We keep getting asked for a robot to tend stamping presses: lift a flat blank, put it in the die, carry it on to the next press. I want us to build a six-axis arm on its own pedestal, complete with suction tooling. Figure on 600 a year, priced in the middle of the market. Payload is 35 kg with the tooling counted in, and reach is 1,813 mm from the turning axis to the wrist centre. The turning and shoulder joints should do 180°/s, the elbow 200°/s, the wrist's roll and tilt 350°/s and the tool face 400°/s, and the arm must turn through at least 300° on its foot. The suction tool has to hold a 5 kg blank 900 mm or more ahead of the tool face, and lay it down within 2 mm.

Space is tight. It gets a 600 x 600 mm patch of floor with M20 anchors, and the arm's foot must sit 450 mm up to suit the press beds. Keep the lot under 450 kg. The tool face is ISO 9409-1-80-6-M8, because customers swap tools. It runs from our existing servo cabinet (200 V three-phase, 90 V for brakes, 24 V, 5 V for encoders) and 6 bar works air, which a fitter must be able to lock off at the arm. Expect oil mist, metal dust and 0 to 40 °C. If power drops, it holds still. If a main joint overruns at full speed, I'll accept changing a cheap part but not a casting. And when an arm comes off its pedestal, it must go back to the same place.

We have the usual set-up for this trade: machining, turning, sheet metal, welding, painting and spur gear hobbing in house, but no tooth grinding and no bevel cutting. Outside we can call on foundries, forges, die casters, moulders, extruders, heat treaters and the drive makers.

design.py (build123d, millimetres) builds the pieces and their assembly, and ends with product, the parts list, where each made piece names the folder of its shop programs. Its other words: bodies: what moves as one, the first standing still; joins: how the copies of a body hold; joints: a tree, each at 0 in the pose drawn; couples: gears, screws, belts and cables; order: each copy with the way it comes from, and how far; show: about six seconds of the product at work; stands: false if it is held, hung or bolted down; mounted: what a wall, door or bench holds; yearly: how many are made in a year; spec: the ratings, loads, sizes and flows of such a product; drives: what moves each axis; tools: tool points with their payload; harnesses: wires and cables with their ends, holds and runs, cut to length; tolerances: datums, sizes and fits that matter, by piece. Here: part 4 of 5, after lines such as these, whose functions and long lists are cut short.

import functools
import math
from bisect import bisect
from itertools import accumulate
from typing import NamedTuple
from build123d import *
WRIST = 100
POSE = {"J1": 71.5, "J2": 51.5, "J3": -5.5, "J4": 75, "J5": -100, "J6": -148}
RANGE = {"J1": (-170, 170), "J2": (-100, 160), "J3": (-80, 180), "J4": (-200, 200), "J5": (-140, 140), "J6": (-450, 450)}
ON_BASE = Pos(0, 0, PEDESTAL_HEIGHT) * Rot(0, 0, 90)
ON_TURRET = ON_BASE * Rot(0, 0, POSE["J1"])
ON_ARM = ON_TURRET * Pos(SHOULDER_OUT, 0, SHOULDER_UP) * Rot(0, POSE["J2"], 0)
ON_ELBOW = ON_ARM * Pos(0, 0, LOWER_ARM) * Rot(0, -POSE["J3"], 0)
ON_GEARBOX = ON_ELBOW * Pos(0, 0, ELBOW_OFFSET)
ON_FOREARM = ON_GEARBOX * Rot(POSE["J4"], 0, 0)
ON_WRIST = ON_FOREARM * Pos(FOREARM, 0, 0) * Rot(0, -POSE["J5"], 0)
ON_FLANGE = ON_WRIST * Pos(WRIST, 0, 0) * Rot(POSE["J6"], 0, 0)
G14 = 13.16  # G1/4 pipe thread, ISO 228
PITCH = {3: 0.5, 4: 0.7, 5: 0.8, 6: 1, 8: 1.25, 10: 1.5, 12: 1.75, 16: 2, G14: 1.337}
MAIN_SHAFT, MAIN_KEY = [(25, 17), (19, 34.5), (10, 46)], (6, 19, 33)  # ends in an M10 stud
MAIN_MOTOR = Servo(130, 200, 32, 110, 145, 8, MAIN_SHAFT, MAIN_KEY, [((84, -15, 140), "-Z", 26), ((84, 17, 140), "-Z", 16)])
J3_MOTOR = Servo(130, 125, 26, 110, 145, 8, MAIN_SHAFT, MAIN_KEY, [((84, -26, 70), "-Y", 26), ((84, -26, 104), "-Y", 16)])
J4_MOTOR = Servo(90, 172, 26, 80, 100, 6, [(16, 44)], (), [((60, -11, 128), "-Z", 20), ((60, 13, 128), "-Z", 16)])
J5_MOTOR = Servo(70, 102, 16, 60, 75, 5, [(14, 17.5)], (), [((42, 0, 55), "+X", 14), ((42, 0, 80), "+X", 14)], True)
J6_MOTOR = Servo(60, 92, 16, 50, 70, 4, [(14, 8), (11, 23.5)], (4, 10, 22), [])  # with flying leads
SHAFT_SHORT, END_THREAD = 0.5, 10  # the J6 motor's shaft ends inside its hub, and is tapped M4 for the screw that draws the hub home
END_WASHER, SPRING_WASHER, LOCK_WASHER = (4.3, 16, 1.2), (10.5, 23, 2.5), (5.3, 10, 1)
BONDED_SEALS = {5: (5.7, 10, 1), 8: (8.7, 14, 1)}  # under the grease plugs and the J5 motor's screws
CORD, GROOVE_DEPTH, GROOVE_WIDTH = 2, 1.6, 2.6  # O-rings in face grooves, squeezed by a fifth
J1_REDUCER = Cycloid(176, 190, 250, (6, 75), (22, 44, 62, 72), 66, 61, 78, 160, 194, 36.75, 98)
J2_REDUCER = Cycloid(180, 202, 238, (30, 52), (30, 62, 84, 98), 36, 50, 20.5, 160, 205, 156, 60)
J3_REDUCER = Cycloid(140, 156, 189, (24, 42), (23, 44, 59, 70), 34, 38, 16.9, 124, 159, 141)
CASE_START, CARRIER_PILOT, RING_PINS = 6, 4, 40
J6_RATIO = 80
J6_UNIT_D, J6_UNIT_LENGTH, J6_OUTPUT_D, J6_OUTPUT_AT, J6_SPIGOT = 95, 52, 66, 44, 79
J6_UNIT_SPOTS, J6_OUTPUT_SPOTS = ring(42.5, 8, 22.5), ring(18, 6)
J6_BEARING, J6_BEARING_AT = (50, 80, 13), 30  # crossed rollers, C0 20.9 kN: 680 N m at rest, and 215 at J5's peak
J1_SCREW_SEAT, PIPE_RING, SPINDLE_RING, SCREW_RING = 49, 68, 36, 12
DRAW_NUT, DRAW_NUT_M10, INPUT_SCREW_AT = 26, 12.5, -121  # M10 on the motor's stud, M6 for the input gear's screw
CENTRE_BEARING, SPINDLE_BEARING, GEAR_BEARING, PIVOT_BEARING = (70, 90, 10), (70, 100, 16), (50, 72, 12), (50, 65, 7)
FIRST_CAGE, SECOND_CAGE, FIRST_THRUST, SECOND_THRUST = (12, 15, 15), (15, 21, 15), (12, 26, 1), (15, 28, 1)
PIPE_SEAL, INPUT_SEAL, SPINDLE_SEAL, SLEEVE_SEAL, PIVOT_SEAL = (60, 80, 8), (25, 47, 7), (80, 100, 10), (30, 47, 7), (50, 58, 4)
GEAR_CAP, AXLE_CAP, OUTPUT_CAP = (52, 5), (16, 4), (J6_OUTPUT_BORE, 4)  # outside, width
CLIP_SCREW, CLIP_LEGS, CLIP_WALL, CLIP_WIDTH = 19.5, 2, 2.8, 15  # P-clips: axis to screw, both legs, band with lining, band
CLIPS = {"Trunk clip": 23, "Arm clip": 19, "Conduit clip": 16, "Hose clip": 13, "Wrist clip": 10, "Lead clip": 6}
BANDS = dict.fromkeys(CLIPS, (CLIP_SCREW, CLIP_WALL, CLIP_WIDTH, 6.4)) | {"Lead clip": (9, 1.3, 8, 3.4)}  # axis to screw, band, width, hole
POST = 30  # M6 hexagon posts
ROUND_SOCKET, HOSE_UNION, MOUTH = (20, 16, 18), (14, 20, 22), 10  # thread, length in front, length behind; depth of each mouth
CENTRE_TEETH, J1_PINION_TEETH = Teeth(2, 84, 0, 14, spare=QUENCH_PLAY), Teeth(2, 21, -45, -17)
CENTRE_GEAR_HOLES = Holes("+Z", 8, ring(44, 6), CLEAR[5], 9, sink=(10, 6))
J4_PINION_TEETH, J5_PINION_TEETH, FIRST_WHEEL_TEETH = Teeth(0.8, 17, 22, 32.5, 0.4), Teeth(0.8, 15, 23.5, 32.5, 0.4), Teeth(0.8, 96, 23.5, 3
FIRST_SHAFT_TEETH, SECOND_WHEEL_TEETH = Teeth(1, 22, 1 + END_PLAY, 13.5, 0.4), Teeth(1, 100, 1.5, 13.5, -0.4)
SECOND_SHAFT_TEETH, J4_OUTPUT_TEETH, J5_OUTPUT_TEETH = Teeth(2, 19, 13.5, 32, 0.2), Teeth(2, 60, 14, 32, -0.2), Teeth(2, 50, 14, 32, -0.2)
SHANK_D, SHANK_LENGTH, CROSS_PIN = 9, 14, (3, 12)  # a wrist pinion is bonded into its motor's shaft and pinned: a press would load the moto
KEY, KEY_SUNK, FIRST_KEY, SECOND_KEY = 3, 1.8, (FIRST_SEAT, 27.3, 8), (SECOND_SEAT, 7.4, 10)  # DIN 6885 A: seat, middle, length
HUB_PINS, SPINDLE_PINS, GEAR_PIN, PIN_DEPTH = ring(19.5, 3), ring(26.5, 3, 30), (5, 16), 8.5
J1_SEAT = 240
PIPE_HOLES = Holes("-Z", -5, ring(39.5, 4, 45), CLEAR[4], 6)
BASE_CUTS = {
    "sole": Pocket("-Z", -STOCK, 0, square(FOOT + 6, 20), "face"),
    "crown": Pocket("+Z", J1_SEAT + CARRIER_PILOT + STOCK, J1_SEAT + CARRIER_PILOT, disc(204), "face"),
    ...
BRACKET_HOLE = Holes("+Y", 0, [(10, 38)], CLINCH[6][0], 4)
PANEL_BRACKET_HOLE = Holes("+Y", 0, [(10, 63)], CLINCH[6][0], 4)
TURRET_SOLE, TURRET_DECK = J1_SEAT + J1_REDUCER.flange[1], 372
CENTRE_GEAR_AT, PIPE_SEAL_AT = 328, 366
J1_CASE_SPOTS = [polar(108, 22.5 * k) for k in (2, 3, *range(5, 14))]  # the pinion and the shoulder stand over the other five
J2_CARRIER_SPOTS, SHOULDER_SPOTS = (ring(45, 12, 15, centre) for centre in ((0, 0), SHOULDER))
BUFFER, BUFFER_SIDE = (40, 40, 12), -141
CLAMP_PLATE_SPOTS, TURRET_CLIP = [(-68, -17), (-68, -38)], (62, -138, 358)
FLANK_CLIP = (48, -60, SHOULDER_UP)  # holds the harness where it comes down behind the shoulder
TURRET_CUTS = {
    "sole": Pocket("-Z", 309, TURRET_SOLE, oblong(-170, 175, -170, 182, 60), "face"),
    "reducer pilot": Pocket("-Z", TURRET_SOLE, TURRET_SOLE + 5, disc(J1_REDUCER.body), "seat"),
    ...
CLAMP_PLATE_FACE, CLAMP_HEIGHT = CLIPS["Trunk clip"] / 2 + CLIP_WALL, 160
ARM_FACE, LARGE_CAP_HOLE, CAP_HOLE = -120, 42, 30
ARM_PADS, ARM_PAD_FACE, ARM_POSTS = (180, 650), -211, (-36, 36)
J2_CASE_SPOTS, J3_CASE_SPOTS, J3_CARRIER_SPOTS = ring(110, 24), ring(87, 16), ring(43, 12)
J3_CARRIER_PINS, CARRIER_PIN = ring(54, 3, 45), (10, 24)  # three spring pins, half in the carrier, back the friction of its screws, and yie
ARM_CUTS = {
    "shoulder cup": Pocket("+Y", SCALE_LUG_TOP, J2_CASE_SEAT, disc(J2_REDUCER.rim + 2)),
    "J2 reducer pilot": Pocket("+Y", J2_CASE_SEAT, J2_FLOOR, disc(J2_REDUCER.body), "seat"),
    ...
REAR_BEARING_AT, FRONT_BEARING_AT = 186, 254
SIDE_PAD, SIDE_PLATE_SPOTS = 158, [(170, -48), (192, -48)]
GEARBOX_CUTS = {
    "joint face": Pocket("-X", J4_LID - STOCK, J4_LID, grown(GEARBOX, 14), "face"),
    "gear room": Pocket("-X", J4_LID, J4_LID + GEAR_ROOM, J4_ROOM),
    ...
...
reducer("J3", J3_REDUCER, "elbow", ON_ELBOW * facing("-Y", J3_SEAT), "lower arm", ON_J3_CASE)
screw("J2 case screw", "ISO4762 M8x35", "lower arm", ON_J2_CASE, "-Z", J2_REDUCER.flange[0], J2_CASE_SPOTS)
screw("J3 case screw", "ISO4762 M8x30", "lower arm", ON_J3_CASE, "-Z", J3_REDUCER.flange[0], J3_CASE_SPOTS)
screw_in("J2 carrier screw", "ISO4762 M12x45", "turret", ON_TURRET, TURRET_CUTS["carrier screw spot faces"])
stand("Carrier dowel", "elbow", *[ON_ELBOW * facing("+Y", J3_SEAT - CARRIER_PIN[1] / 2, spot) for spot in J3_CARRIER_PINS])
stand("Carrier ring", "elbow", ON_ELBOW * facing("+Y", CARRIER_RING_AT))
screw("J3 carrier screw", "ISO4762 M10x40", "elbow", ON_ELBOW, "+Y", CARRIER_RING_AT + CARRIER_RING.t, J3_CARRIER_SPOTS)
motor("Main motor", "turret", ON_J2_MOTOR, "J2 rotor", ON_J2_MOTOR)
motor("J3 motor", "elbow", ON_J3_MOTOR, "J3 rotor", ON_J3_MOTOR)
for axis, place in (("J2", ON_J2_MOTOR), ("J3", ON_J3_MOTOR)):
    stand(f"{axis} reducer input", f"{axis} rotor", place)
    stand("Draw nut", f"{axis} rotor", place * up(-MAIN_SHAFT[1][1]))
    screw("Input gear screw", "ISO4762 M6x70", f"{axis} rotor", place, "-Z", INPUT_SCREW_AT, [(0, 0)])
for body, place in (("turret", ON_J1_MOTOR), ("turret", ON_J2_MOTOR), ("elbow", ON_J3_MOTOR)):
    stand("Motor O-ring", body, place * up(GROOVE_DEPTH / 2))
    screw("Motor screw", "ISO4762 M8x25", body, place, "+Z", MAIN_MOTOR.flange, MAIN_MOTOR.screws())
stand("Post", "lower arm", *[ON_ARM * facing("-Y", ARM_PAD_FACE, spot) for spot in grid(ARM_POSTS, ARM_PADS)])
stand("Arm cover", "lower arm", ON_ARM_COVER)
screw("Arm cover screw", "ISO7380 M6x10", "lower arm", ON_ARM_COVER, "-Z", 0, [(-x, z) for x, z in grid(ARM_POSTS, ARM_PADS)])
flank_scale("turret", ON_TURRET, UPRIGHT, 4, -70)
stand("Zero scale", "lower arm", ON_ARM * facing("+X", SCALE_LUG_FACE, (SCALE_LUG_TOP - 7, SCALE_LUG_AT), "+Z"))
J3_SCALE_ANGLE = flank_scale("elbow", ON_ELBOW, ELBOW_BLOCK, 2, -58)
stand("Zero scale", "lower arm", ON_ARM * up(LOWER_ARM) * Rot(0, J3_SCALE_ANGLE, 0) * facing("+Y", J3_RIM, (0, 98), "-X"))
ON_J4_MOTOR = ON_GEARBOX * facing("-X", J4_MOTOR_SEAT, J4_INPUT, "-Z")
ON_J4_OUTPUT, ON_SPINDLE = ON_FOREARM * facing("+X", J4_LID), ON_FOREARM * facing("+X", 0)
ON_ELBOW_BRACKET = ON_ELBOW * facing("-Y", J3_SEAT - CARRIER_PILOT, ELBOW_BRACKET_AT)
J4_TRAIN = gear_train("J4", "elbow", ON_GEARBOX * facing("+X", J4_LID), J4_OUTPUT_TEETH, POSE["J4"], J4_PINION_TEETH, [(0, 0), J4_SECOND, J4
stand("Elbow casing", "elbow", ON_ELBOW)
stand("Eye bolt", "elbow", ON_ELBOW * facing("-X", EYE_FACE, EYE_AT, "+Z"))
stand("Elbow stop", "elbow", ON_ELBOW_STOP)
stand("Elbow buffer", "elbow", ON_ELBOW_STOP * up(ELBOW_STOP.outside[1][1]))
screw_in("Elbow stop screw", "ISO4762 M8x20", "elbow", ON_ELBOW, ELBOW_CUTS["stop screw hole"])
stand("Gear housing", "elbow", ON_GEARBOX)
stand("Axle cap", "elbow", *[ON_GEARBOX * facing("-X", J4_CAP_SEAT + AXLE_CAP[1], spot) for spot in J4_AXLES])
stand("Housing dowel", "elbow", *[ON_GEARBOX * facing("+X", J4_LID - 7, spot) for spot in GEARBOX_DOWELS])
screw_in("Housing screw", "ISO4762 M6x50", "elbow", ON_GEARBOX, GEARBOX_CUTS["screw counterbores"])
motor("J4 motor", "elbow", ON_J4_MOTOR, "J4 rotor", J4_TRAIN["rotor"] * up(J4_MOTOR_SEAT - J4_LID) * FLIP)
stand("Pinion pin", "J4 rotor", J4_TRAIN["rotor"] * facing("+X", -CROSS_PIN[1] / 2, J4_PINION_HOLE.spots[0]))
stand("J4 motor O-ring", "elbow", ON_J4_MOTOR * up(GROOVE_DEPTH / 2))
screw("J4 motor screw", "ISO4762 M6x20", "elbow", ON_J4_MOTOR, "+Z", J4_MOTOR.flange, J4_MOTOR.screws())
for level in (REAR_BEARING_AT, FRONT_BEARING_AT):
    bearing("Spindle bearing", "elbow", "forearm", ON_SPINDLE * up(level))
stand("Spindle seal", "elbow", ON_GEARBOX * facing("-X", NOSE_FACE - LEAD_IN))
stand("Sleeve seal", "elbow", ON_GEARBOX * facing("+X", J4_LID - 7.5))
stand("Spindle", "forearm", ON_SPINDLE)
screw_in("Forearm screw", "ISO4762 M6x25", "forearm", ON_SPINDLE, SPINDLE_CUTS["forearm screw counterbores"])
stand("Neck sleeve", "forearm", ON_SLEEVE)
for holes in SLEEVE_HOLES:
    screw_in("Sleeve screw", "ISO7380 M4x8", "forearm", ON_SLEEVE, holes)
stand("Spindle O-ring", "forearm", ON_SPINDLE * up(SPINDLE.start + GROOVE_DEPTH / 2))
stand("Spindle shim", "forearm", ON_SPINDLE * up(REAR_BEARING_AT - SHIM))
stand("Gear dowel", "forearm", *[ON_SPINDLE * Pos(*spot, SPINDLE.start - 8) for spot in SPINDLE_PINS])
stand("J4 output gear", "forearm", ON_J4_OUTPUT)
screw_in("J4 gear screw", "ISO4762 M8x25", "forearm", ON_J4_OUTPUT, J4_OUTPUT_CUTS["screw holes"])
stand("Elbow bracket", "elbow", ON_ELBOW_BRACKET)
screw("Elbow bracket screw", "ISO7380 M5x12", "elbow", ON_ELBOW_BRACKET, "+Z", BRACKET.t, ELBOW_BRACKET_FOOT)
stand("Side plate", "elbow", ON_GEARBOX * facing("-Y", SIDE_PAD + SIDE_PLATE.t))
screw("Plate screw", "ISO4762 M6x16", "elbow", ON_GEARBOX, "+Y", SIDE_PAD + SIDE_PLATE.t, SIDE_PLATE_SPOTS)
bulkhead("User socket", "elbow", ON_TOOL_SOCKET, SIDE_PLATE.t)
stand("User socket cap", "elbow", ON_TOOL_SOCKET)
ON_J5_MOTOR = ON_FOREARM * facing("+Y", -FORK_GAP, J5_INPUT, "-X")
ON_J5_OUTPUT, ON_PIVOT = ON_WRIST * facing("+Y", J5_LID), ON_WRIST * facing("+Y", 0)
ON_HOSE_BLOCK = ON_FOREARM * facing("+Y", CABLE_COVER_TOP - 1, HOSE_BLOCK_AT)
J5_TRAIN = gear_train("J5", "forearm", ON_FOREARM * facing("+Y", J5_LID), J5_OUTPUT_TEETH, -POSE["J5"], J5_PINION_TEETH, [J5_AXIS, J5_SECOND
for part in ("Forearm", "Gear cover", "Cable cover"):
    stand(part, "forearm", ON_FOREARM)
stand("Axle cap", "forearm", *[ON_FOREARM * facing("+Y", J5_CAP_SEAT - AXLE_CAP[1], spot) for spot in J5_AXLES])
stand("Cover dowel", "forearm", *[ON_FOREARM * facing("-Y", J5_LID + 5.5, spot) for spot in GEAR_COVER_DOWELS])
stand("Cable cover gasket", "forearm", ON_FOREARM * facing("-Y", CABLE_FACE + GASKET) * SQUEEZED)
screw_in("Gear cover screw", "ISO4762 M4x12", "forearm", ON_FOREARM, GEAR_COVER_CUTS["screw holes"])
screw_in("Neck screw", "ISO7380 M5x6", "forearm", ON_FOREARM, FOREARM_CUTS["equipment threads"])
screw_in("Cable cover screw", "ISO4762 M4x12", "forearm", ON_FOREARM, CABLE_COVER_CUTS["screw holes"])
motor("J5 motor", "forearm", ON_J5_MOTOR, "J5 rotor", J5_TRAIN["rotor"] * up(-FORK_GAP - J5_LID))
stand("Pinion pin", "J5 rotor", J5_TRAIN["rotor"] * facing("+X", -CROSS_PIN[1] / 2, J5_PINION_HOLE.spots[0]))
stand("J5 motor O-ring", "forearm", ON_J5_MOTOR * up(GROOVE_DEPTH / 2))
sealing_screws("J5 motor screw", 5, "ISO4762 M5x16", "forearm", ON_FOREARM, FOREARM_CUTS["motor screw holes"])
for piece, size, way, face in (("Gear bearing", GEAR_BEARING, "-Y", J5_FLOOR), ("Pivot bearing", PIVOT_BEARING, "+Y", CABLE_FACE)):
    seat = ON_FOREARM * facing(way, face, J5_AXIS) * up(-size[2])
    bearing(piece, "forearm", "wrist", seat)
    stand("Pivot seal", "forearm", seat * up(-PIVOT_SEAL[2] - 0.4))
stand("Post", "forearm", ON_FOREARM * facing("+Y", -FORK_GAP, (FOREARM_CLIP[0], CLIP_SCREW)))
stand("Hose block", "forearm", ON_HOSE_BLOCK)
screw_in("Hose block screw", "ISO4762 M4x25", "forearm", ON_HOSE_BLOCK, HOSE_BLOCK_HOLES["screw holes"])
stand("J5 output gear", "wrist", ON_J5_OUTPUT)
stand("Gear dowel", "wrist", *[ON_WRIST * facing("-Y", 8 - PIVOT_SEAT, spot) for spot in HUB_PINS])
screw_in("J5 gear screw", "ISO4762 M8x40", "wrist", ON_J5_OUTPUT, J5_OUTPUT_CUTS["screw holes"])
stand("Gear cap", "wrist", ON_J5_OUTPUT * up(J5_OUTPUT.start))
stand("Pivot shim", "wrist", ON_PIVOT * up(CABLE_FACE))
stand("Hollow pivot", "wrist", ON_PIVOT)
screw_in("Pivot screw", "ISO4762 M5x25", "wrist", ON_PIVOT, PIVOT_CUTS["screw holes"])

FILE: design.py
# Each main reducer has its grease inlet on one side and its outlet on the other.
for body, frame, ports in (("base", ON_BASE, BASE_CUTS["grease outlet"]), ("turret", ON_TURRET, TURRET_CUTS["J1 grease inlet"]), ("turret", ON_TURRET, TURRET_CUTS["J2 grease outlet"]),
                           ("lower arm", ON_ARM, ARM_CUTS["J2 grease inlets"]), ("lower arm", ON_ARM, ARM_CUTS["J3 grease inlets"]), ("elbow", ON_ELBOW, ELBOW_CUTS["grease outlet"]),
                           ("elbow", ON_GEARBOX, GEARBOX_CUTS["grease ports"]), ("forearm", ON_FOREARM, GEAR_COVER_CUTS["grease ports"])):
    sealing_screws("Grease port screw", 8, "ISO7380 M8x10", body, frame, ports)

# J6: motor and strain-wave unit in the tilting housing
ON_J6_UNIT, ON_J6_MOTOR = ON_WRIST * facing("+X", WRIST_FACE), ON_WRIST * facing("-X", WRIST_FACE)
ON_J6_HUB_END, ON_TOOL = ON_J6_MOTOR * facing("-Z", -J6_MOTOR.shaft[-1][1] - SHAFT_SHORT), ON_FLANGE * facing("+X", 0)
stand("Wrist housing", "wrist", ON_WRIST)
stand("J6 reducer housing", "wrist", ON_J6_UNIT)
stand("J6 reducer bearing", "wrist", ON_J6_UNIT * up(J6_BEARING_AT))
stand("J6 flexspline", "flange", ON_TOOL * up(WRIST_FACE - WRIST))
stand("J6 wave generator", "J6 rotor", ON_J6_UNIT)
screw("J6 reducer screw", "ISO4762 M4x55", "wrist", ON_J6_UNIT, "+Z", J6_UNIT_LENGTH - 5, J6_UNIT_SPOTS)
motor("J6 motor", "wrist", ON_J6_MOTOR, "J6 rotor", ON_J6_MOTOR)
stand("J6 motor O-ring", "wrist", ON_J6_MOTOR * up(GROOVE_DEPTH / 2))
stand("End washer", "J6 rotor", ON_J6_HUB_END)
screw("End screw", "ISO7380 M4x10", "J6 rotor", ON_J6_HUB_END, "+Z", END_WASHER[2], [(0, 0)])
screw("J6 motor screw", "ISO4762 M4x12", "wrist", ON_J6_MOTOR, "+Z", J6_MOTOR.flange, J6_MOTOR.screws())
stand("Output cap", "flange", ON_TOOL * up(TOOL_FLANGE.start - 0.5) * FLIP)
stand("Tool flange", "flange", ON_TOOL)
screw_in("Flange screw", "ISO4762 M6x20", "flange", ON_TOOL, TOOL_FLANGE_CUTS["reducer screw holes"])

# Valve box
ON_BOX = ON_ELBOW * Pos(*BOX_AT)
ON_LID, ON_EJECTOR, ON_OUTLET = ON_BOX * up(LID_UP) * FLIP, ON_BOX * Pos(*EJECTOR_AT, BOX_DECK), ON_BOX * facing("+X", BOX_LENGTH / 2, BOX_OUTLET)
ON_BOARD = ON_BOX * Pos(*BOARD_AT, BOX_DECK + BOARD_POST)
ON_EXHAUST = ON_BOX * facing("-X", -BOX_LENGTH / 2, BOX_EXHAUST)
stand("Box rail", "elbow", ON_ELBOW * Pos(*RAIL_AT))
stand("Valve box", "elbow", ON_BOX)
stand("Valve box side", "elbow", *[ON_BOX * Rot(0, 0, angle) * facing("-Y", -BOX_INSIDE) for angle in (0, 180)])
stand("Mounting plate", "elbow", ON_BOX * up(BOX_SHEET))
screw("Box screw", "ISO4762 M6x45", "elbow", ON_BOX, "+Z", BOX_DECK, BOX_SPOTS)
stand("Valve box lid", "elbow", ON_LID)
stand("Lid gasket", "elbow", ON_BOX * up(BOX_HEIGHT))
for way, side in (("-X", 1), ("+X", -1)):
    stand("Lid nut", "elbow", *[ON_BOX * facing(way, side * (BOX_LENGTH / 2 - BOX_SHEET), spot) for spot in LID_NUT_SPOTS])
for holes in LID_HOLES.values():
    screw_in("Lid screw", "ISO7380 M4x8", "elbow", ON_LID, holes)
stand("Grommet", "elbow", ON_BOX * Pos(*BOX_INLET))
bulkhead("Hose union", "elbow", ON_OUTLET, BOX_SHEET)
bulkhead("Hose union", "elbow", ON_EXHAUST, BOX_SHEET)
stand("Exhaust silencer", "elbow", ON_EXHAUST * up(HOSE_UNION[1]))
stand("Vacuum ejector", "elbow", ON_EJECTOR)
screw("Ejector screw", "ISO4762 M4x10", "elbow", ON_EJECTOR, "+Z", 6, EJECTOR_SPOTS)
stand("Board post", "elbow", *[ON_BOARD * Pos(*spot, -BOARD_POST) for spot in BOARD_SPOTS])
stand("Terminal board", "elbow", ON_BOARD)
screw("Board screw", "ISO4762 M3x6", "elbow", ON_BOARD, "+Z", BOARD_BLANK.t, BOARD_SPOTS)

# Boom tooling
ON_BOOM, ON_CROSS = ON_FLANGE * facing("+X", BOOM_FLANGE_T, x="-Y"), ON_FLANGE * Pos(CROSS_AT, 0, 0)
ON_MANIFOLD = ON_CROSS * Pos(BOOM_CLAMP_CUTS["manifold threads"].spots[0][0], 0, BOOM_CLAMP[1][2])
ON_HOLDERS = [ON_CROSS * Pos(x, side * BRANCH_SIDE, -BRANCH_DOWN) for side, x in ((-1, CUPS_AT[0]), (-1, CUPS_AT[1]), (1, CUPS_AT[1]), (1, CUPS_AT[0]))]
ON_FITTINGS = [holder * facing("-X", CUP_HOLDER[0][0], (0, CUP_PORT)) for holder in ON_HOLDERS]
stand("Tool dowel", "flange", ON_TOOL * Pos(*TOOL_DOWEL, -11))
stand("Boom flange", "flange", ON_TOOL)
screw("Boom screw", "ISO7380 M8x20", "flange", ON_TOOL, "+Z", BOOM_FLANGE_T, TOOL_SPOTS)
stand("Boom", "flange", ON_BOOM)
screw_in("Spigot screw", "ISO7380 M8x16", "flange", ON_BOOM, BOOM_HOLES)
stand("Boom clamp", "flange", ON_CROSS)
for name in ("boom screw holes", "cross screw holes"):
    screw_in("Boom clamp screw", "ISO4762 M6x40", "flange", ON_CROSS, BOOM_CLAMP_CUTS[name])
stand("Cross tube", "flange", ON_CROSS * facing("+Y", -CROSS_LENGTH / 2))
stand("Cross tube plug", "flange", ON_CROSS * facing("-Y", -CROSS_LENGTH / 2), ON_CROSS * facing("+Y", CROSS_LENGTH / 2))
stand("Manifold", "flange", ON_MANIFOLD)
screw_in("Manifold screw", "ISO4762 M4x30", "flange", ON_CROSS, BOOM_CLAMP_CUTS["manifold threads"], 22)
for side in (-1, 1):
    place = ON_CROSS * Pos(0, side * BRANCH_SIDE, 0)
    stand("Cross clamp", "flange", place)
    stand("Branch arm", "flange", place * facing("+X", -BRANCH_BACK, (0, -BRANCH_DOWN)))
    stand("Branch plug", "flange", *[place * facing(way, x, (0, -BRANCH_DOWN)) for way, x in (("-X", -BRANCH_BACK), ("+X", BRANCH_LENGTH - BRANCH_BACK))])
    for name in ("cross screw hole", "branch screw hole"):
        screw_in("Clamp screw", "ISO4762 M6x35", "flange", place, CROSS_CLAMP_CUTS[name])
for place, port in zip(ON_HOLDERS, ON_FITTINGS):
    stand("Cup holder", "flange", place)
    screw_in("Clamp screw", "ISO4762 M6x35", "flange", place, CUP_HOLDER_CUTS["screw hole"])
    stand("Hose fitting", "flange", port)
    for part in ("Cup fitting", "Suction cup"):
        stand(part, "flange", place * up(CUP_HOLDER[0][2]))

# Cable clips, at both sides of each joint
HOLDS = {
    "panel clip": clip("Arm clip", "base", on_shelf(ON_PANEL_BRACKETS[0], PANEL_BRACKET_HOLE, "base")),
    "inlet clip": clip("Wrist clip", "base", on_shelf(ON_PANEL_BRACKETS[1], PANEL_BRACKET_HOLE, "base")),
    "pipe clip": clip("Trunk clip", "turret", ON_TURRET * facing("-Y", CLAMP_PLATE_FACE, (0, TURRET_DECK + CLAMP_HEIGHT), "-X"), "M6x8"),
    "flank clip": clip("Trunk clip", "turret", ON_TURRET * facing("-X", FLANK_CLIP[0], FLANK_CLIP[1:])),
    "turret clip": clip("Arm clip", "turret", ON_TURRET * Pos(*TURRET_CLIP) * Rot(0, 0, 180)),
    "lower clip": clip("Arm clip", "lower arm", ON_ARM * facing("-Y", ARM_PAD_FACE, (0, ARM_PADS[0]))),
    "upper clip": clip("Arm clip", "lower arm", ON_ARM * facing("-Y", ARM_PAD_FACE, (0, ARM_PADS[1]))),
    "elbow clip": clip("Arm clip", "elbow", on_shelf(ON_ELBOW_BRACKET, BRACKET_HOLE, "elbow")),
    "side clip": clip("Hose clip", "elbow", ON_GEARBOX * facing("+Y", SIDE_PAD + SIDE_PLATE.t, SIDE_CLIP, "+Z"), "M6x8"),
    "forearm clip": clip("Wrist clip", "forearm", ON_FOREARM * facing("+Y", POST - FORK_GAP, FOREARM_CLIP, "+Z")),
    "tine clip": clip("Lead clip", "forearm", ON_FOREARM * facing("+Y", CABLE_FACE, TINE_CLIP, "-Z"), "M3x8"),
    "pivot clip": clip("Lead clip", "wrist", ON_PIVOT * up(PIVOT_END) * Rot(0, 0, PIVOT_CLIP[1] + 180) * Pos(-PIVOT_CLIP[0], 0), "M3x8"),
    "block clip": clip("Conduit clip", "forearm", ON_HOSE_BLOCK * facing("+Z", HOSE_BLOCK_SIZE[2], (0, CLIP_SCREW + HOSE_BLOCK_HOLES["clip thread"].spots[0][1]), "-Y")),
    **{f"boom clip {k + 1}": clip("Conduit clip", "flange", ON_BOOM * facing("+Y", BOOM_D / 2, (-CLIP_SCREW, z)), "M5x8") for k, (_, z) in enumerate(BOOM_TAPS.spots)},
}


def copies(piece, shape):
    return [place * shape for _, place in PLACES[piece]]


def screws(piece):
    standard, size = SCREWS[piece].split(" M")
    return copies(piece, (make_cap_screw if standard == "ISO4762" else make_button_screw)(*map(int, size.split("x"))))


# ================================================================ bill of materials
YELLOW, BLACK, RED, PALE = "#e6cf0a paint", "#17181a paint", "#c8141a plastic", "#c9c7c9 paint"
IRON, DUCTILE, CAST_ALUMINIUM, ALUMINIUM = "cast iron", "ductile iron", "aluminium A356", "aluminium 6061-T6"
GEAR_STEEL, SHAFT_STEEL, C45, PLATE, SHEET, NBR = "case-hardening steel 16MnCr5", "alloy steel 42CrMo4", "steel C45", "mild steel S235", "steel DC01", "rubber NBR"
NITRIDING_STEEL = GEAR_STEEL
MADE = {
    "Pedestal foot": (PLATE, BLACK), "Pedestal column": (PLATE, BLACK), "Pedestal top": (PLATE, "#a9aaa8 paint"),
    "Base": (IRON, "#45474b paint"), "Turret": (DUCTILE, YELLOW), "Lower arm": (DUCTILE, YELLOW),
    **dict.fromkeys(("Elbow casing", "Gear housing", "Forearm", "Gear cover", "Cable cover", "Wrist housing"), (CAST_ALUMINIUM, YELLOW)),
    **dict.fromkeys(("Centre gear", "J1 pinion", "J4 pinion", "J5 pinion", "First shaft", "Second shaft"), (GEAR_STEEL, "steel")),
    **dict.fromkeys(("First wheel", "Second wheel", "J4 output gear", "J5 output gear"), (NITRIDING_STEEL, "steel")),
    **dict.fromkeys(("Elbow stop", "Stop"), ("structural steel S355", "blackened steel")), "Spindle": (SHAFT_STEEL, "steel"), "Box rail": (ALUMINIUM, BLACK),
    **dict.fromkeys(("Cable pipe", "Hollow pivot", "Tool flange"), (C45, "blackened steel")),
    "Connector panel": (PLATE, "#45474b paint"), "Panel bracket": (PLATE, BLACK), "Clamp plate": (PLATE, YELLOW), "Elbow bracket": (PLATE, YELLOW),
    "Arm cover": (SHEET, YELLOW), "Side plate": (ALUMINIUM, YELLOW), **dict.fromkeys(("Spindle shim", "Pivot shim"), ("stainless steel 304", "steel")),
    **dict.fromkeys(("Panel gasket", "Cable cover gasket"), (NBR, "black rubber")),
    **dict.fromkeys(("Valve box", "Valve box side", "Valve box lid"), (SHEET, PALE)), "Terminal board": ("FR4", "green"), "Zero scale": ("aluminium 5052-H32", "aluminium"),
    **dict.fromkeys(("Mounting plate", "Hose block", "Boom flange", "Boom", "Boom clamp", "Cross tube", "Cross clamp", "Branch arm", "Cup holder"), (ALUMINIUM, "aluminium")),
    **dict.fromkeys(("First axle", "Second axle"), ("bearing steel 100Cr6", "steel")), "Neck sleeve": (PLATE, YELLOW), "Rating plate": ("aluminium 5052-H32", "aluminium"),
    "Dog": (SHAFT_STEEL, "blackened steel"), "Carrier ring": (C45, "steel"),
}
PIECES = {name: {"folder": name.lower().replace(" ", "_"), "material": material, "finish": finish} for name, (material, finish) in MADE.items()}
PIECES |= {name: {"bought": standard, "finish": "blackened steel"} for name, standard in SCREWS.items()}
PIECES |= {name: {"bought": standard} for name, standard in {
    "Foot washer": "ISO7089 M16", "Pinion nut": "ISO4032 M10", "Bracket nut": "CLINCH M6", "Lid nut": "CLINCH M4",
    "Housing dowel": "ISO2338 6x16", "Datum pin": "ISO2338 12x40", "Cover dowel": "ISO2338 4x10", "Tool dowel": "ISO2338 8x20"}.items()}


def buy(piece, name, material, finish=None, grams=None, threads=()):
    PIECES[piece] = {"bought": name, "material": material, "finish": finish or material} | ({"grams": grams} if grams else {}) | ({"threads": list(threads)} if threads else {})


def threads(d, start, end, spots=((0, 0),), male=False, pitch=None):
    return [{"male": male, "d": d, "pitch": pitch or PITCH[d], "from": [u, v, start], "to": [u, v, end]} for u, v in spots]


for piece, unit, rating, grams in (("Main motor", MAIN_MOTOR, "3 kW, 13 Nm and 20 A at stall, 39 V per 1000 rpm, to 5000 rpm, 18 Nm", 14000),
                                   ("J3 motor", J3_MOTOR, "1.5 kW, 7 Nm and 10.8 A at stall, 39 V per 1000 rpm, to 5000 rpm, 8 Nm", 8500),
                                   ("J4 motor", J4_MOTOR, "750 W, 2 Nm and 3.3 A at stall, to 5000 rpm, 3 Nm", 4300),
                                   ("J5 motor", J5_MOTOR, "550 W, 1.7 Nm and 3 A at stall, to 5000 rpm, 2.4 Nm", 1900),
                                   ("J6 motor", J6_MOTOR, "400 W, 1.2 Nm and 2.5 A at stall, to 6000 rpm, 1.3 Nm", 1300)):
    name = f"AC servo motor 200 V {rating} brake for 90 V, absolute encoder, oil seal"
    tip = -unit.shaft[-1][1]
    buy(f"{piece} housing", name, "aluminium", BLACK, round(0.2 * grams), threads(unit.screw, 0, unit.flange, unit.screws()) if unit.tapped else ())
    buy(f"{piece} rotor", name, "steel", None, round(0.24 * grams), threads(10, -MAIN_SHAFT[1][1], tip, male=True) if unit.shaft == MAIN_SHAFT else threads(4, tip, tip + END_THREAD) if unit is J6_MOTOR else ())
    for part, material, finish, share in (("stator", "steel", "copper", 0.41), ("brake", "steel", None, 0.12), ("encoder", "aluminium", "black plastic", 0.02), ("cap", "PBT", RED, 0.01)):
        buy(f"{piece} {part}", name, material, finish, round(share * grams))
for axis, unit, kind, masses, case_threads, carrier_threads, input_threads in (
        ("J1", J1_REDUCER, "hollow cycloidal reducer RV-120C", (9400, 5000, 330, 1350, 190, 950), threads(10, J1_REDUCER.flange[1], J1_REDUCER.flange[1] - 24, J1_CASE_SPOTS),
         threads(4, 0, 10, PIPE_HOLES.spots), threads(5, CENTRE_GEAR_AT - J1_SEAT, CENTRE_GEAR_AT - J1_SEAT - 10, CENTRE_GEAR_HOLES.spots)),
        ("J2", J2_REDUCER, "cycloidal reducer RV-160N", (6900, 8400, 270, 2350, 470, 600), (), threads(12, 0, J2_REDUCER.levels[0] - 4, J2_CARRIER_SPOTS), ()),
        ("J3", J3_REDUCER, "cycloidal reducer RV-80N", (2900, 3500, 220, 850, 250, 320), (), threads(10, 0, J3_REDUCER.levels[0] - 4, J3_CARRIER_SPOTS), ())):
    for part, grams, tapped in zip(("case", "carrier", "bearing", "disc", "crank", "input"), masses, (case_threads, carrier_threads, (), (), (), input_threads)):
        buy(f"{axis} reducer {part}", f"{kind}, ratio {unit.ratio}", "steel", "blackened steel" if part in ("case", "carrier") else None, grams, tapped)
    for part, inside in (("carrier", unit.carrier_ring), ("case", unit.case_ring), ("inner", unit.inner_ring)):
        if inside:
            buy(f"{axis} {part} O-ring", f"O-ring {inside} x {CORD} NBR", NBR, "black rubber")
STRAIN_WAVE = f"strain wave reducer unit, size 25, ratio {J6_RATIO}, with crossed roller bearing " + "{} x {} x {}".format(*J6_BEARING)

buy("J6 reducer housing", STRAIN_WAVE, "steel", "blackened steel", 1000, threads(4, 0, 6.6, J6_MOTOR.screws()))
buy("J6 reducer bearing", STRAIN_WAVE, "steel", None, 290)
buy("J6 flexspline", STRAIN_WAVE, "steel", None, 280, threads(6, J6_OUTPUT_AT, J6_OUTPUT_AT - 13, J6_OUTPUT_SPOTS))
buy("J6 wave generator", STRAIN_WAVE, "steel", None, 200)
for piece, inside in (("Motor", MAIN_MOTOR.o_ring), ("J4 motor", J4_MOTOR.o_ring), ("J5 motor", J5_MOTOR.o_ring), ("J6 motor", J6_MOTOR.o_ring),
                      ("Pipe", PIPE_RING), ("Spindle", SPINDLE_RING), ("Screw", SCREW_RING)):
    buy(f"{piece} O-ring", f"O-ring {inside} x {CORD} NBR", NBR, "black rubber")
for d, size in BONDED_SEALS.items():
    buy(f"Bonded seal M{d}", "bonded seal M{}, {} x {} x {}, nitrile".format(d, *size), "steel", "zinc steel")
buy("Pinion washer", "conical spring washer DIN 6796 10", "steel")
buy("End washer", "large washer {} x {} x {}".format(*END_WASHER), "steel", "zinc steel")
BEARINGS = {"Centre": (CENTRE_BEARING, "ball bearing 6814 C3"), "Spindle": (SPINDLE_BEARING, "angular contact ball bearing 7914"),
            "Gear": (GEAR_BEARING, "ball bearing 6910 C3"), "Pivot": (PIVOT_BEARING, "ball bearing 6810-2RS C3")}  # the last lies in the dry cable room, and holds its own grease
for piece, cage, washer in (("First", FIRST_CAGE, FIRST_THRUST), ("Second", SECOND_CAGE, SECOND_THRUST)):
    buy(f"{piece} needle cage", "needle roller bearing cage K {} x {} x {}".format(*cage), "steel")
    buy(f"{piece} thrust washer", "hardened thrust washer AS {} x {} x {}".format(*washer), "steel")
for piece, (size, name) in BEARINGS.items():
    for race in ("outer", "inner"):
        buy(f"{piece} bearing {race} ring", "{} {} x {} x {}".format(name, *size), "steel")
for piece, size in (("Pipe", PIPE_SEAL), ("Input", INPUT_SEAL), ("Spindle", SPINDLE_SEAL), ("Sleeve", SLEEVE_SEAL), ("Pivot", PIVOT_SEAL)):
    buy(f"{piece} seal", "radial shaft seal {} x {} x {} NBR".format(*size), NBR, "black rubber")
for piece, d in CLIPS.items():
    if piece == "Lead clip":
        buy(piece, f"nylon P-clip {d} x {BANDS[piece][2]} for M3", "PA6", "black plastic")
    else:
        buy(piece, f"rubber-lined P-clip DIN 3016 {d} x {CLIP_WIDTH}", "steel", "zinc steel", 12 + d)
for piece, (_, _, length) in (("Key", SECOND_KEY), ("Short key", FIRST_KEY)):
    buy(piece, f"parallel key DIN 6885 A {KEY} x {KEY} x {length}", "steel")
buy("Draw nut", "reducing coupling nut M10 to M6", "steel", threads=threads(10, 0, -DRAW_NUT_M10) + threads(6, -DRAW_NUT, -DRAW_NUT_M10))
for piece, size in (("Carrier dowel", CARRIER_PIN), ("Gear dowel", GEAR_PIN), ("Pinion pin", CROSS_PIN)):
    buy(piece, "spring pin ISO 8752 {} x {}".format(*size), "spring steel", "blackened steel")
for piece, size in (("Gear cap", GEAR_CAP), ("Axle cap", AXLE_CAP), ("Output cap", OUTPUT_CAP)):
    buy(piece, "sealing end cap {} x {} NBR".format(*size), NBR, "black rubber")
buy("Buffer stud", "polyurethane buffer {} x {} with stud M8 x {}, 90 Shore A".format(*BUFFER), "steel", "zinc steel", threads=threads(8, 0, -BUFFER[2], male=True))
buy("Buffer", PIECES["Buffer stud"]["bought"], "TPU", "black rubber")
buy("Elbow buffer", "polyurethane sleeve {} x {} x {}, 90 Shore A".format(*ELBOW_BUFFER), "TPU", "black rubber")
# The arm (285 kg) is lifted without pedestal and boom, folded to J2 -100, J3 -77 and J5 -90, from a spreader 820 long on the eyes of shoulder and elbow.
# They carry 183 and 102 kg. Its centre of mass lies 206 under the line between them and 14 beside it, so it hangs within 4 degrees; the low rear eye takes a tag line.
buy("Eye bolt", "eye bolt M10, grade 8, 1000 kg along its axis and 250 kg in any direction", "steel", "zinc steel", threads=threads(10, 0, -17, male=True))
buy("Post", f"hexagon standoff M6 x {POST}", "steel", "zinc steel", threads=threads(6, 0, -10, male=True) + threads(6, POST, POST - 13.8))
buy("Board post", f"hexagon standoff M3 x {BOARD_POST}", "brass", threads=threads(3, 0, -5, male=True) + threads(3, BOARD_POST, BOARD_POST - 6.9))
buy("Socket housing", "modular heavy-duty connector 16 B with side-entry hood: three modules of 3 x 40 A and 4 x 10 A, one of 36 x 4 A, earth on the frame", "aluminium", "#7d8288 paint", 150)
buy("Socket insert", PIECES["Socket housing"]["bought"], "polycarbonate", "grey plastic", 110)
buy("Hood", PIECES["Socket housing"]["bought"], "aluminium", "#7d8288 paint", 380)
for piece, (d, out, back), name in (("User socket", ROUND_SOCKET, "round panel socket M20, 4 poles, 60 V 4 A"), ("Hose union", HOSE_UNION, "push-in bulkhead union M14 for 8 mm hose")):
    buy(piece, name, "brass", "nickel", threads=threads(d, 0, -back, male=True, pitch=1) + (threads(d, 4, out, male=True, pitch=1) if "socket" in name else []))
    buy(f"{piece} nut", f"lock nut M{d} x 1", "brass", "nickel", threads=threads(d, 0, 4, pitch=1))
buy("User socket cap", "screw cap M20 x 1", "PA6", RED, threads=threads(20, 5, 16, pitch=1))
buy("Battery case", "panel battery holder with four C cells, 6 V, and 0.5 A resettable fuse", "ABS", "black plastic", 70)
buy("Battery lid", PIECES["Battery case"]["bought"], "ABS", "black plastic", 15)
buy("Battery cell", PIECES["Battery case"]["bought"], "steel", "nickel", 66)
buy("Lock-out valve", "pneumatic lock-out valve 3/2, G3/8, 10 bar", "aluminium", "#b3141a paint", 650)
buy("Vacuum ejector", "compact vacuum ejector that sucks without current, with non-return valve, exhaust port for 8 mm hose, two solenoid valves 24 V 1.3 W and vacuum switch", "aluminium", None, 260)
buy("Exhaust silencer", "plug-in exhaust silencer for an 8 mm push-in fitting, sintered bronze", "brass")
buy("Lid gasket", "self-adhesive nitrile sponge gasket, die-cut frame {:g} x {:g}, 10 wide, 3 thick".format(BOX_LENGTH - 2, BOX_WIDTH - 2), NBR, "black rubber", 5)
buy("Grommet", f"nitrile grommet {GROMMET_HOLE} x 15", NBR, "black rubber")  # filled with sealing compound once the harness is in
buy("Earth lock washer", "serrated lock washer DIN 6798 A 5.3", "steel", "zinc steel")
for piece, d in (("Cross tube plug", CROSS_D), ("Branch plug", BRANCH_D)):
    buy(piece, f"nitrile end plug for tube {d} x {TUBE_WALL}", NBR, "grey rubber")
for piece, d in (("Core hole cap", CAP_HOLE), ("Large core hole cap", LARGE_CAP_HOLE)):
    buy(piece, f"nitrile blanking plug for a {d} mm hole", NBR, "black rubber")
buy("Manifold", "vacuum distributor, push-in, 8 mm to 4 x 6 mm", "aluminium")
buy("Hose fitting", "push-in fitting M6 for 6 mm hose", "brass", "nickel", threads=threads(6, 0, -6, male=True))
buy("Cup fitting", "bellows suction cup 50 mm NBR with G1/4 nipple", "aluminium", threads=threads(G14, 0, 9.5, male=True))
buy("Suction cup", PIECES["Cup fitting"]["bought"], NBR, "black rubber")


def named(*pieces, on=None):
    """The copies of pieces, or those on some bodies only. A name that ends in a space stands for all the pieces that begin so."""
    kinds = [kind for piece in pieces for kind in PLACES if kind == piece or piece.endswith(" ") and kind.startswith(piece)]
    return [f"{kind}-{k + 1}" for kind in kinds for k, (body, _) in enumerate(PLACES[kind]) if on is None or body in on.split(", ")]


def entry(copy):
    piece, number = copy.rsplit("-", 1)
    return PLACES[piece][int(number) - 1]


BODIES = {body: named(*PLACES, on=body) for body in dict.fromkeys(body for places in PLACES.values() for body, _ in places)}

# ================================================================ joins
JOINS = [["Pedestal column-1", "Pedestal foot-1", "weld"], ["Pedestal top-1", "Pedestal column-1", "weld"], ["Boom-1", "Boom flange-1", "glue"], ["Rating plate-1", "Connector panel-1", "glue"],
         ["Lid gasket-1", "Valve box lid-1", "glue"], ["Exhaust silencer-1", "Hose union-3", "press"]]
JOINS += [[a, b, "press"] for a, b in (
    ("Centre bearing inner ring-1", "Centre gear-1"), ("Pipe seal-1", "Turret-1"), ("Input seal-1", "Turret-1"),
    ("Bracket nut-1", "Panel bracket-1"), ("Bracket nut-2", "Panel bracket-2"), ("Bracket nut-3", "Elbow bracket-1"),
    ("Spindle seal-1", "Gear housing-1"), ("Sleeve seal-1", "Elbow casing-1"), ("Tool dowel-1", "Tool flange-1"), ("Elbow buffer-1", "Elbow stop-1"),
    ("Gear bearing outer ring-1", "Forearm-1"), ("Pivot bearing outer ring-1", "Forearm-1"), ("Gear cap-1", "J5 output gear-1"),
    ("Output cap-1", "J6 flexspline-1"), ("Pinion pin-1", "J4 pinion-1"), ("Pinion pin-2", "J5 pinion-1"))]
for k in (1, 2):
    JOINS += [[f"{a}-{k}", b, "press"] for a, b in (
        ("Spindle bearing outer ring", "Gear housing-1"), ("Pivot seal", "Forearm-1"), ("Housing dowel", "Elbow casing-1"), ("Cover dowel", "Forearm-1"),
        ("Cross tube plug", "Cross tube-1"), ("First wheel", f"First shaft-{k}"), ("Second wheel", f"Second shaft-{k}"))]
    JOINS += [[f"Cross clamp-{k}", "Cross tube-1", "clamp"], [f"Cross clamp-{k}", f"Branch arm-{k}", "clamp"], [f"Valve box side-{k}", "Valve box-1", "weld"]]
JOINS += [[f"{axis} pinion-1", f"{axis} motor rotor-1", "glue"] for axis in ("J4", "J5")]  # retaining compound
JOINS += [[pin, "Pedestal top-1", "press"] for pin in named("Datum pin")]
JOINS += [[cap, "Lower arm-1", "press"] for cap in named("Core hole cap", "Large core hole cap")]
JOINS += [[cap, lid, "press"] for body, lid in (("elbow", "Gear housing-1"), ("forearm", "Gear cover-1")) for cap in named("Axle cap", on=body)]
JOINS += [[dowel, "J3 reducer carrier-1", "press"] for dowel in named("Carrier dowel")]
JOINS += [[nut, "Valve box-1", "press"] for nut in named("Lid nut")]
# Dowels (m6), spring pins and the knurled shanks of clinch nuts are over size as sold; they are drawn at the size of their holes
JOINS += [[dowel, holder, "press"] for body, holder in (("forearm", "Spindle-1"), ("wrist", "Wrist housing-1")) for dowel in named("Gear dowel", on=body)]
JOINS += [["Gear housing-1", "Elbow casing-1", "glue"]]  # anaerobic flange sealant: it seals, and the screws and dowels hold
JOINS += [["Boom clamp-1", tube_held, "clamp"] for tube_held in ("Boom-1", "Cross tube-1")]
JOINS += [[f"{piece}-{k + 1}", f"Branch arm-{k // 2 + 1}", how] for k in range(len(ON_HOLDERS)) for piece, how in (("Cup holder", "clamp"), ("Branch plug", "press"))]
JOINS += [[f"Zero scale-{k + 1}", casting, "glue"] for k, casting in enumerate(("Turret-1", "Lower arm-1", "Elbow casing-1", "Lower arm-1"))]


# ================================================================ axes, gearing and drives
def hinge(name, on, moves, frame, way):
    joint = {"name": name, "type": "hinge", "on": on, "moves": moves, "at": at(frame), "axis": along(frame, way)}
    return joint | ({"range": [end - POSE[name] for end in RANGE[name]]} if name in RANGE else {})


def geared(follower, driver, small, large, between):
    return {"follows": follower, "drive": driver, "ratio": -large.count / small.count, "between": between}


JOINTS = [
    hinge("J1", "base", "turret", ON_J1_CARRIER * up(J1_REDUCER.levels[0]), "+Z"), hinge("J2", "turret", "lower arm", ON_J2_CASE * up(J2_REDUCER.levels[0]), "-Z"),
    hinge("J3", "lower arm", "elbow", ON_J3_CASE * up(J3_REDUCER.levels[0]), "+Z"), hinge("J4", "elbow", "forearm", ON_SPINDLE * up(FRONT_BEARING_AT), "+Z"),
    hinge("J5", "forearm", "wrist", ON_WRIST, "-Y"), hinge("J6", "wrist", "flange", ON_J6_UNIT * up(J6_OUTPUT_AT - 6), "+Z"),
    hinge("J1 centre", "turret", "J1 centre", ON_CENTRE_GEAR, "+Z"), hinge("J1 rotor", "turret", "J1 rotor", ON_J1_ROTOR, "+Z"),
    hinge("J2 rotor", "turret", "J2 rotor", ON_J2_MOTOR, "+Z"), hinge("J3 rotor", "elbow", "J3 rotor", ON_J3_MOTOR, "-Z"),
    *[hinge(f"{axis} {shaft}", body, f"{axis} {shaft}", place, way) for axis, body, train, way in (("J4", "elbow", J4_TRAIN, "+Z"), ("J5", "forearm", J5_TRAIN, "-Z")) for shaft, place in train.items()],
    *[hinge(body, "turret", body, place * up(J2_REDUCER.levels[1]), "-Z") for body, place in PLACES["J2 reducer crank"]],
    hinge("J6 rotor", "wrist", "J6 rotor", ON_J6_UNIT, "+Z"),
]
COUPLES = [{"follows": follower, "drive": axis, "ratio": ratio, "between": between, "unit": True} for follower, axis, ratio, between in (
    ("J1 centre", "J1", J1_REDUCER.ratio, ["J1 reducer input-1", "J1 reducer carrier-1"]),
    *[(f"J2 crank {k}", "J2", RING_PINS, [f"J2 reducer crank-{k}", "J2 reducer case-1"]) for k in (1, 2, 3)],
    ("J2 rotor", "J2 crank 1", (1 - J2_REDUCER.ratio) / RING_PINS, ["J2 reducer input-1", "J2 reducer crank-1"]),
    ("J3 rotor", "J3", 1 - J3_REDUCER.ratio, ["J3 reducer input-1", "J3 reducer crank-1"]), ("J6 rotor", "J6", -J6_RATIO, ["J6 wave generator-1", "J6 flexspline-1"]))]
COUPLES.append(geared("J1 rotor", "J1 centre", J1_PINION_TEETH, CENTRE_TEETH, ["J1 pinion-1", "Centre gear-1"]))
for k, axis, output, pinion in ((1, "J4", J4_OUTPUT_TEETH, J4_PINION_TEETH), (2, "J5", J5_OUTPUT_TEETH, J5_PINION_TEETH)):
    COUPLES += [geared(f"{axis} second", axis, SECOND_SHAFT_TEETH, output, [f"Second shaft-{k}", f"{axis} output gear-1"]),
                geared(f"{axis} first", f"{axis} second", FIRST_SHAFT_TEETH, SECOND_WHEEL_TEETH, [f"First shaft-{k}", f"Second wheel-{k}"]),
                geared(f"{axis} rotor", f"{axis} first", pinion, FIRST_WHEEL_TEETH, [f"{axis} pinion-1", f"First wheel-{k}"])]
MOTORS = {"J1": ("Main motor", 1), "J2": ("Main motor", 2), **{axis: (f"{axis} motor", 1) for axis in ("J3", "J4", "J5", "J6")}}


def motor_part(axis, part):
    return "{0} {2}-{1}".format(*MOTORS[axis], part)

# Rated is the lower of the reducer's life figure and what the motor holds without end, by stall torque x ratio x efficiency, in N m:
#   J1 13 x 147 x 0.8 = 1530, J2 13 x 155 x 0.8 = 1610, J3 7 x 140 x 0.8 = 784, J4 2 x 81.1 x 0.92 = 149, J5 1.7 x 76.6 x 0.92 = 120, J6 1.2 x 80 x 0.7 = 67.
# Level at full reach with 35 kg, this tooling included, J2 carries 1490 and J3 550. The amplifier limits J2 to J5 to twice their rating; J2's peak then tilts the
# J1 reducer's bearings with 3500 of the 3920 N m that they allow. At full speed no motor induces more than 185 V of the rail's 200.
DRIVES = [{"joint": axis, "by": [motor_part(axis, "stator"), motor_part(axis, "rotor")], "rated": rated, "peak": peak, "speed": speed, "brake": True}
          for axis, rated, peak, speed in (("J1", 1176, 2940, 180), ("J2", 1600, 3200, 180), ("J3", 780, 1560, 200), ("J4", 145, 290, 350), ("J5", 115, 230, 350), ("J6", 63, 137, 400))]


# ================================================================ tolerances
def press_seats(cuts, *names):
    """A seat that holds an outer ring is drawn at the middle of its band."""
    seats = [cuts[name] for name in names]
    return {"features": [{"at": list(point(way, (top + floor) / 2, spot)), "d": 2 * r, "size": "JS7"} for way, top, floor, [(*spot, r)], _ in seats]}


TOLERANCES = {"Gear housing": press_seats(GEARBOX_CUTS, "rear bearing seat", "front bearing and seal seat"),
              "Forearm": press_seats(FOREARM_CUTS, "gear side pivot seat", "cable side pivot seat")}


# ================================================================ order of assembly
def put(items, travel=150, way="+Z", frame=None):
    """A step: the way is given in the frame of the first copy, unless another frame is named."""
    items = named(items) or [items] if isinstance(items, str) else items
    return {"put": items, "from": along(frame or entry(items[0])[1], way), "travel": travel}


def one_by_one(items, travel=60, way="+Z"):
    return [put(copy, travel, way) for copy in items]


def group(name, first, *steps):
    return {"group": name, "steps": [{"put": named(first) or [first] if isinstance(first, str) else first}, *steps]}


def led_in(name, frame, *moves):
    """A step of several straight moves, from its place outward."""
    return {"put": [name], "path": [[round(v * length, 3) for v in along(frame, way)] for way, length in moves]}


def whole_motor(axis):
    return [motor_part(axis, part) for part in ("housing", "stator", "rotor", "brake", "encoder", "cap")]


def whole_reducer(axis):
    return named(*[f"{axis} reducer {part}" for part in ("case", "carrier", "bearing", "disc", "crank")])


def rings(piece, k=1):
    return [f"{piece} bearing outer ring-{k}", f"{piece} bearing inner ring-{k}"]


def axles(body):
    return [put(named("First axle", "Second axle", on=body), 60, "-Z"), put(named("Axle screw", on=body), 60)]


def countershafts(axis, k, train, way):
    """Each goes over its axle and two cages, between two thrust washers; the one whose wheel lies deeper goes first."""
    def slipped_on(piece, number):
        return put([f"{stage} {piece}-{number}" for stage in ("First", "Second")], 60, way)

    def geared_shaft(stage, key, side):
        name = f"{axis} {stage.lower()} shaft"
        return [group(name, f"{stage} shaft-{k}", put(f"{key}-{k}", 20, "+X"), put(f"{stage} wheel-{k}", 50, side)), put("@" + name, 90, way, train[stage.lower()])]

    layers = [(2 * k - 1, geared_shaft("First", "Short key", "+Z")), (2 * k, geared_shaft("Second", "Key", "-Z"))]
    (deep, deep_shaft), (near, near_shaft) = layers if way == "-Z" else layers[::-1]
    return [slipped_on("thrust washer", deep), slipped_on("needle cage", deep), slipped_on("needle cage", near), *deep_shaft, *near_shaft, slipped_on("thrust washer", near)]


def geared_motor(axis, k, place):
    return [group(f"{axis} drive", whole_motor(axis), put(f"Motor O-ring-{k + 1}", 80, "-Z"), put(f"Draw nut-{k}", 40, "-Z"),
                  put(f"{axis} reducer input", 90, "-Z"), put(f"Input gear screw-{k}", 200)),
            put(f"@{axis} drive", 420, frame=place), put(named("Motor screw")[4 * k:4 * k + 4], 260)]


def clips_on(body):
    """The clips of one body, each followed by its screw."""
    steps = []
    for copy in named(*CLIPS, on=body):
        spot = at(entry(copy)[1], BANDS[copy.rsplit("-", 1)[0]][0], 0, CLIP_LEGS)
        steps += [put(copy, 20), put(min(named("Clip screw "), key=lambda held: math.dist(at(entry(held)[1]), spot)), 20)]
    return steps


def grease_ports(start, end, travel=150):
    return [put(named(piece)[start:end], travel) for piece in ("Bonded seal M8", "Grease port screw")]


ORDER = [
    {"put": ["Pedestal foot-1"]}, put("Pedestal column"), put("Pedestal top"), put("Datum pin"), put("Lock-out valve"), put("Valve screw"),
    put("Base"), put("Foot washer", 260), put("Foot screw", 300), put("Stop"), put("Stop screw"), *grease_ports(0, 1),
    group("J1 reducer", whole_reducer("J1") + ["J1 reducer input-1"], put(named("J1 carrier O-ring", "J1 inner O-ring", "Pipe O-ring"), 30, "-Z"),
          put("Cable pipe", 170, "-Z"), put("Pipe screw"), put("J1 case O-ring")),
    put("@J1 reducer", frame=ON_BASE), put("J1 carrier screw", 200), put("Centre gear"), put("Centre gear screw"), put(rings("Centre")),
    group("turret", "Turret", put("Pipe seal"), put("Input seal"), put("Screw O-ring", 30, "-Z"), put("Dog"), put("Dog screw")), put("@turret", 200, frame=ON_BASE),
    put("Turret screw", 380), *grease_ports(1, 3, 300), put(named("Eye bolt", on="turret"), 320), *[put([f"Buffer stud-{k}", f"Buffer-{k}"]) for k in (1, 2)],
    group("J1 drive", whole_motor("J1"), put("Motor O-ring-1", 80, "-Z"), put("J1 pinion", 60, "-Z"), put("Pinion washer", 40, "-Z"), put("Pinion nut", 40, "-Z")),
    put("@J1 drive", 330, frame=ON_TURRET), put(named("Motor screw")[:4], 300),
    group("J3 reducer", whole_reducer("J3"), put("Carrier dowel", 30)),  # on the press, with the carrier's back on the anvil
    group("lower arm", "Lower arm", *[step for axis, unit, case in (("J2", whole_reducer("J2"), ON_J2_CASE), ("J3", "@J3 reducer", ON_J3_CASE)) for step in (
        put(f"{axis} case O-ring", 120, "-Z"), put(unit, 150, "-Z", case), put(f"{axis} case screw"), put(f"{axis} carrier O-ring", 60, "-Z"))],
        put("J2 inner O-ring", 60, "-Z"), *grease_ports(3, 7), put(named("Post", on="lower arm")),
        *one_by_one(named("Zero scale", "Core hole cap", "Large core hole cap", on="lower arm"), 30)),
    put("@lower arm", 200, "-Y", ON_TURRET), put("J2 carrier screw", 320), *geared_motor("J2", 1, ON_J2_MOTOR), put("Zero scale-1", 200),
    put("Elbow casing", 250, "+Y"), put("Carrier ring"), put("J3 carrier screw", 260), *geared_motor("J3", 2, ON_J3_MOTOR), put("Zero scale-3"),
    put("Sleeve seal"), put("Housing dowel"), put("Elbow stop"), put("Elbow stop screw"), put("Elbow buffer", 60), put("Eye bolt-3", 40), *grease_ports(7, 8),
    group("J6 drive", whole_motor("J6"), put("J6 motor O-ring", 40, "-Z"), put(named("J6 reducer housing", "J6 reducer bearing", "J6 flexspline", "J6 wave generator"), 60),
          put("J6 motor screw"), put("End washer", 50), put("End screw", 50), put("Output cap", 30, "-Z")),
    group("wrist", "Wrist housing", put("@J6 drive", frame=ON_J6_UNIT), put("J6 reducer screw"), put("Tool flange"), put("Flange screw"), put("Tool dowel")),
    group("gear housing", "Gear housing", put(rings("Spindle", 1), 90, "-Z"), put(rings("Spindle", 2), 60), put("Spindle seal", 40, "-Z"), *grease_ports(8, 10)),
    group("wrist unit", "Forearm", put("Pivot seal-1"), put("Pivot seal-2"), put(rings("Gear")), put(rings("Pivot")), *axles("forearm"),
          group("J5 drive", whole_motor("J5"), put("J5 motor O-ring", 40, "-Z"), put("J5 pinion", 40, "-Z"), put("Pinion pin-2", 50)),
          put("@J5 drive", 200, frame=ON_J5_MOTOR), put("Bonded seal M5"), put("J5 motor screw"), put(named("Post", on="forearm")),
          put("@wrist", 250, "+X", ON_FOREARM), put(named("Gear dowel", on="wrist")), put("J5 output gear", 80, "-Z"), put("J5 gear screw"), put("Gear cap", 60, "-Z"),
          put("Pivot shim"), put("Hollow pivot"), put("Pivot screw"),
          *countershafts("J5", 2, J5_TRAIN, "-Z"), put("Cover dowel"), put("Gear cover", 60, "-Y"), put("Gear cover screw"), put(named("Axle cap", on="forearm"), 30, "-Z"), *grease_ports(10, 12),
          put("Spindle", 60, "-Z"), put("Forearm screw"), put("Neck sleeve", 170, "-Z"), *one_by_one(named("Sleeve screw"), 20), put("@gear housing", 160, "-X", ON_GEARBOX),
          put("Spindle shim", 90, "-Z"), put("Spindle O-ring", 90, "-Z"), put(named("Gear dowel", on="forearm"), 90, "-Z"),
          put("J4 output gear", 90, "-Z"), put("J4 gear screw")),
    *axles("elbow"), *countershafts("J4", 1, J4_TRAIN, "+Z"),
    put("@wrist unit", 150, "+X", ON_ELBOW), *[led_in(copy, ON_ELBOW, ("+X", 70), ("-Y", 200)) for copy in named("Housing screw")[:2]], put(named("Housing screw")[2:]),
    put(named("Axle cap", on="elbow"), 30, "-Z"),
    group("J4 drive", whole_motor("J4"), put("J4 motor O-ring", 60, "-Z"), put("J4 pinion", 40), put("Pinion pin-1", 50)), put("@J4 drive", 300, frame=ON_J4_MOTOR), put("J4 motor screw", 260),
    put("Clamp plate", 300), put(named("Plate screw", on="turret"), 300),
    group("elbow bracket", "Elbow bracket", put("Bracket nut-3", 20)), put("@elbow bracket", frame=ON_ELBOW_BRACKET), put("Elbow bracket screw"),
    group("side plate", "Side plate", put("User socket-2"), put("User socket nut-2"), put("User socket cap-2")),
    put("@side plate", 100, "+Y", ON_ELBOW), put(named("Plate screw", on="elbow")),
    group("panel", "Connector panel", put("Rating plate"), put(named("Socket housing", "Socket insert")), put(named("Battery ")), put("Socket screw"),
          *one_by_one(["User socket-1", "User socket nut-1", "User socket cap-1", "Hose union-1", "Hose union nut-1"]),
          put("Earth lock washer-1", 80, "-Z"), put("Earth screw"),
          *[step for k, place in enumerate(ON_PANEL_BRACKETS, 1) for step in (group(f"bracket {k}", f"Panel bracket-{k}", put(f"Bracket nut-{k}", 20)), put(f"@bracket {k}", frame=place))],
          put("Panel bracket screw"), *clips_on("base")),
    put("Panel gasket"), put("Box rail", 250),
    group("valve box", "Valve box", *one_by_one(named("Valve box side")), put("Mounting plate", 170), *one_by_one(named("Lid nut"), 20),
          put("Grommet", 30, "-Z"), put("Hose union-2"), put("Hose union nut-2", 40), put("Vacuum ejector", 170), put("Ejector screw", 170),
          put("Board post", 170), put("Terminal board", 170),
          put("Hose union-3"), put("Hose union nut-3", 40), put("Exhaust silencer", 60),  # this union stands over the board's edge, so the board goes in first
          put("Board screw", 170)),
    put("@valve box", 250, frame=ON_BOX), put("Box screw", 220),
    *clips_on("turret"), *clips_on("lower arm"), *clips_on("elbow"), *clips_on("wrist"), *clips_on("forearm")[2:],
    put("@panel", frame=ON_PANEL), put(named("Earth lock washer")[1:]), put("Panel screw"), put("Hood"),
    put("Arm cover", 100, "-Z"), put("Arm cover screw"), put("Cable cover gasket", 60, "-Z"), put("Cable cover", 60, "+Y"), put("Cable cover screw"), put("Neck screw", 30),
    put("Hose block"), put("Hose block screw"), *clips_on("forearm")[:2], group("lid", "Valve box lid", put("Lid gasket", 30, "-Z")), put("@lid", 60, frame=ON_BOX), put(named("Lid screw")[:2], 30), put(named("Lid screw")[2:], 30),
    group("boom", "Boom flange", put("Boom"), put("Spigot screw", 30)), put("@boom", frame=ON_TOOL), put("Boom screw", 60),
    put("Boom clamp", 100, "+X"), put("Cross tube", 250), put("Cross clamp-1", 80, "-Y"), put("Cross clamp-2", 80, "+Y"), put("Branch arm", 100),
    *one_by_one([f"Cup holder-{k}" for k in (1, 2, 4, 3)], 200, "+X"), *one_by_one(named("Boom clamp screw", "Clamp screw")),
    *one_by_one(named("Cross tube plug", "Branch plug"), 30), *clips_on("flange"), put("Manifold"), put("Manifold screw"), put("Hose fitting", 30), *[put([f"Cup fitting-{k + 1}", f"Suction cup-{k + 1}"], 40, "-Z") for k in range(len(ON_HOLDERS))],
]

SHOW = [
    {"move": {"J2": -18, "J3": 8, "J5": 8}, "seconds": 1},
    {"move": {"J1": -90, "J2": -40, "J3": 10, "J4": -75, "J5": 105, "J6": 148}, "seconds": 1.6},
    {"move": {"J1": -175, "J2": -12, "J3": 12, "J4": -75, "J5": 133, "J6": 148}, "seconds": 1.4},
    {"move": {"J1": -90, "J2": -40, "J3": 10, "J4": -75, "J5": 105, "J6": 148}, "seconds": 1.2},
    {"move": dict.fromkeys(POSE, 0), "seconds": 1.6},
]


# ================================================================ wiring
# Every rail comes from the controller's cabinet through the modular socket on the base. Its nine 40 A contacts (to 6 mm2) take the phases of J1 to J3; eleven of
# its twelve 10 A contacts (to 2.5 mm2) those of J4 to J6 and the brakes; 35 of its 36 signal contacts (4 A, to 0.5 mm2) encoders, screens and tool; its frame the earth:
#   200 V three-phase, one channel of the servo amplifier for each motor: J1 15.4 A, J2 20 A, J3 10.8 A, J4 3.3 A, J5 3 A, J6 2.5 A (U, V, W, PE);
#   90 V 2.4 A from the brake output, shared out at welded splices, as the earth is: the stop circuit drops it with the amplifier's contactor, and the springs brake;
#   5 V 0.3 A and a screened RS-485 pair for each encoder, its screen on a pin of its own at every plug and earthed in the cabinet;
#     the supply cores are 0.34 mm2, so that the farthest encoder, J6's, loses 0.14 V in the arm, and 0.07 V more in 7 m of controller cable with 1 mm2;
#   6 V from the fused cells in the base keeps their counts;
#   24 V 0.7 A, two outputs and one input for the ejector's valves and vacuum switch, fused on the terminal board.
# Each motor earths the casting that it is screwed to; along the lower arm, which has no motor, the 600 V wires run in a sleeve.
# Air at 6 bar passes the lock-out valve and the arm to the ejector. The four user lines end at capped sockets.
def end(copy, by, frame, spot, way, **more):
    return ({"on": copy} if copy else {}) | {"by": by, "at": at(frame, *spot), "out": along(frame, way), **more}


def fork(frame, spot, heading):
    return {"at": at(frame, *spot), "along": [round(v, 4) for v in (Vector(at(frame, *heading)) - frame.position).normalized()]}


def via(frame, *spots):
    return [at(frame, *spot) for spot in spots]


def covered(cover, *run):
    return {"via": list(run), "cover": cover}


def hose(d, start, finish):
    return {"kind": f"black PU hose {d}x{d - 2}", "d": d, "from": start, "to": finish}


def air_line(name, d, start, finish, *way):
    return {"name": name, "ends": {"in": start, "out": finish}, "runs": [["in", *way, "out"]], "cables": [hose(d, "in", "out")]}


PHASES = (("U", "red"), ("V", "white"), ("W", "black"), ("PE", "green-yellow"), ("BK+", "yellow"), ("BK-", "blue"))
FEEDBACK = (("5V", "red"), ("0V", "black"), ("D+", "green"), ("D-", "white"))
BACKUP = (("BAT+", "orange"), ("BAT-", "grey"))
TOOL_LINES = (("+24V", "brown"), ("GND", "blue"), ("SUCK", "white"), ("BLOW", "grey"), ("HELD", "black"))  # the ejector sucks while SUCK is dead; current on it ends the suction
FEEDS = {"J1": (4, 15.4), "J2": (4, 20), "J3": (1.5, 10.8), "J4": (0.5, 3.3), "J5": (0.5, 3), "J6": (0.5, 2.5)}  # mm2, amps
INLINE = {"power": (613, 40, 22), "encoder": (613, 40, -22)}
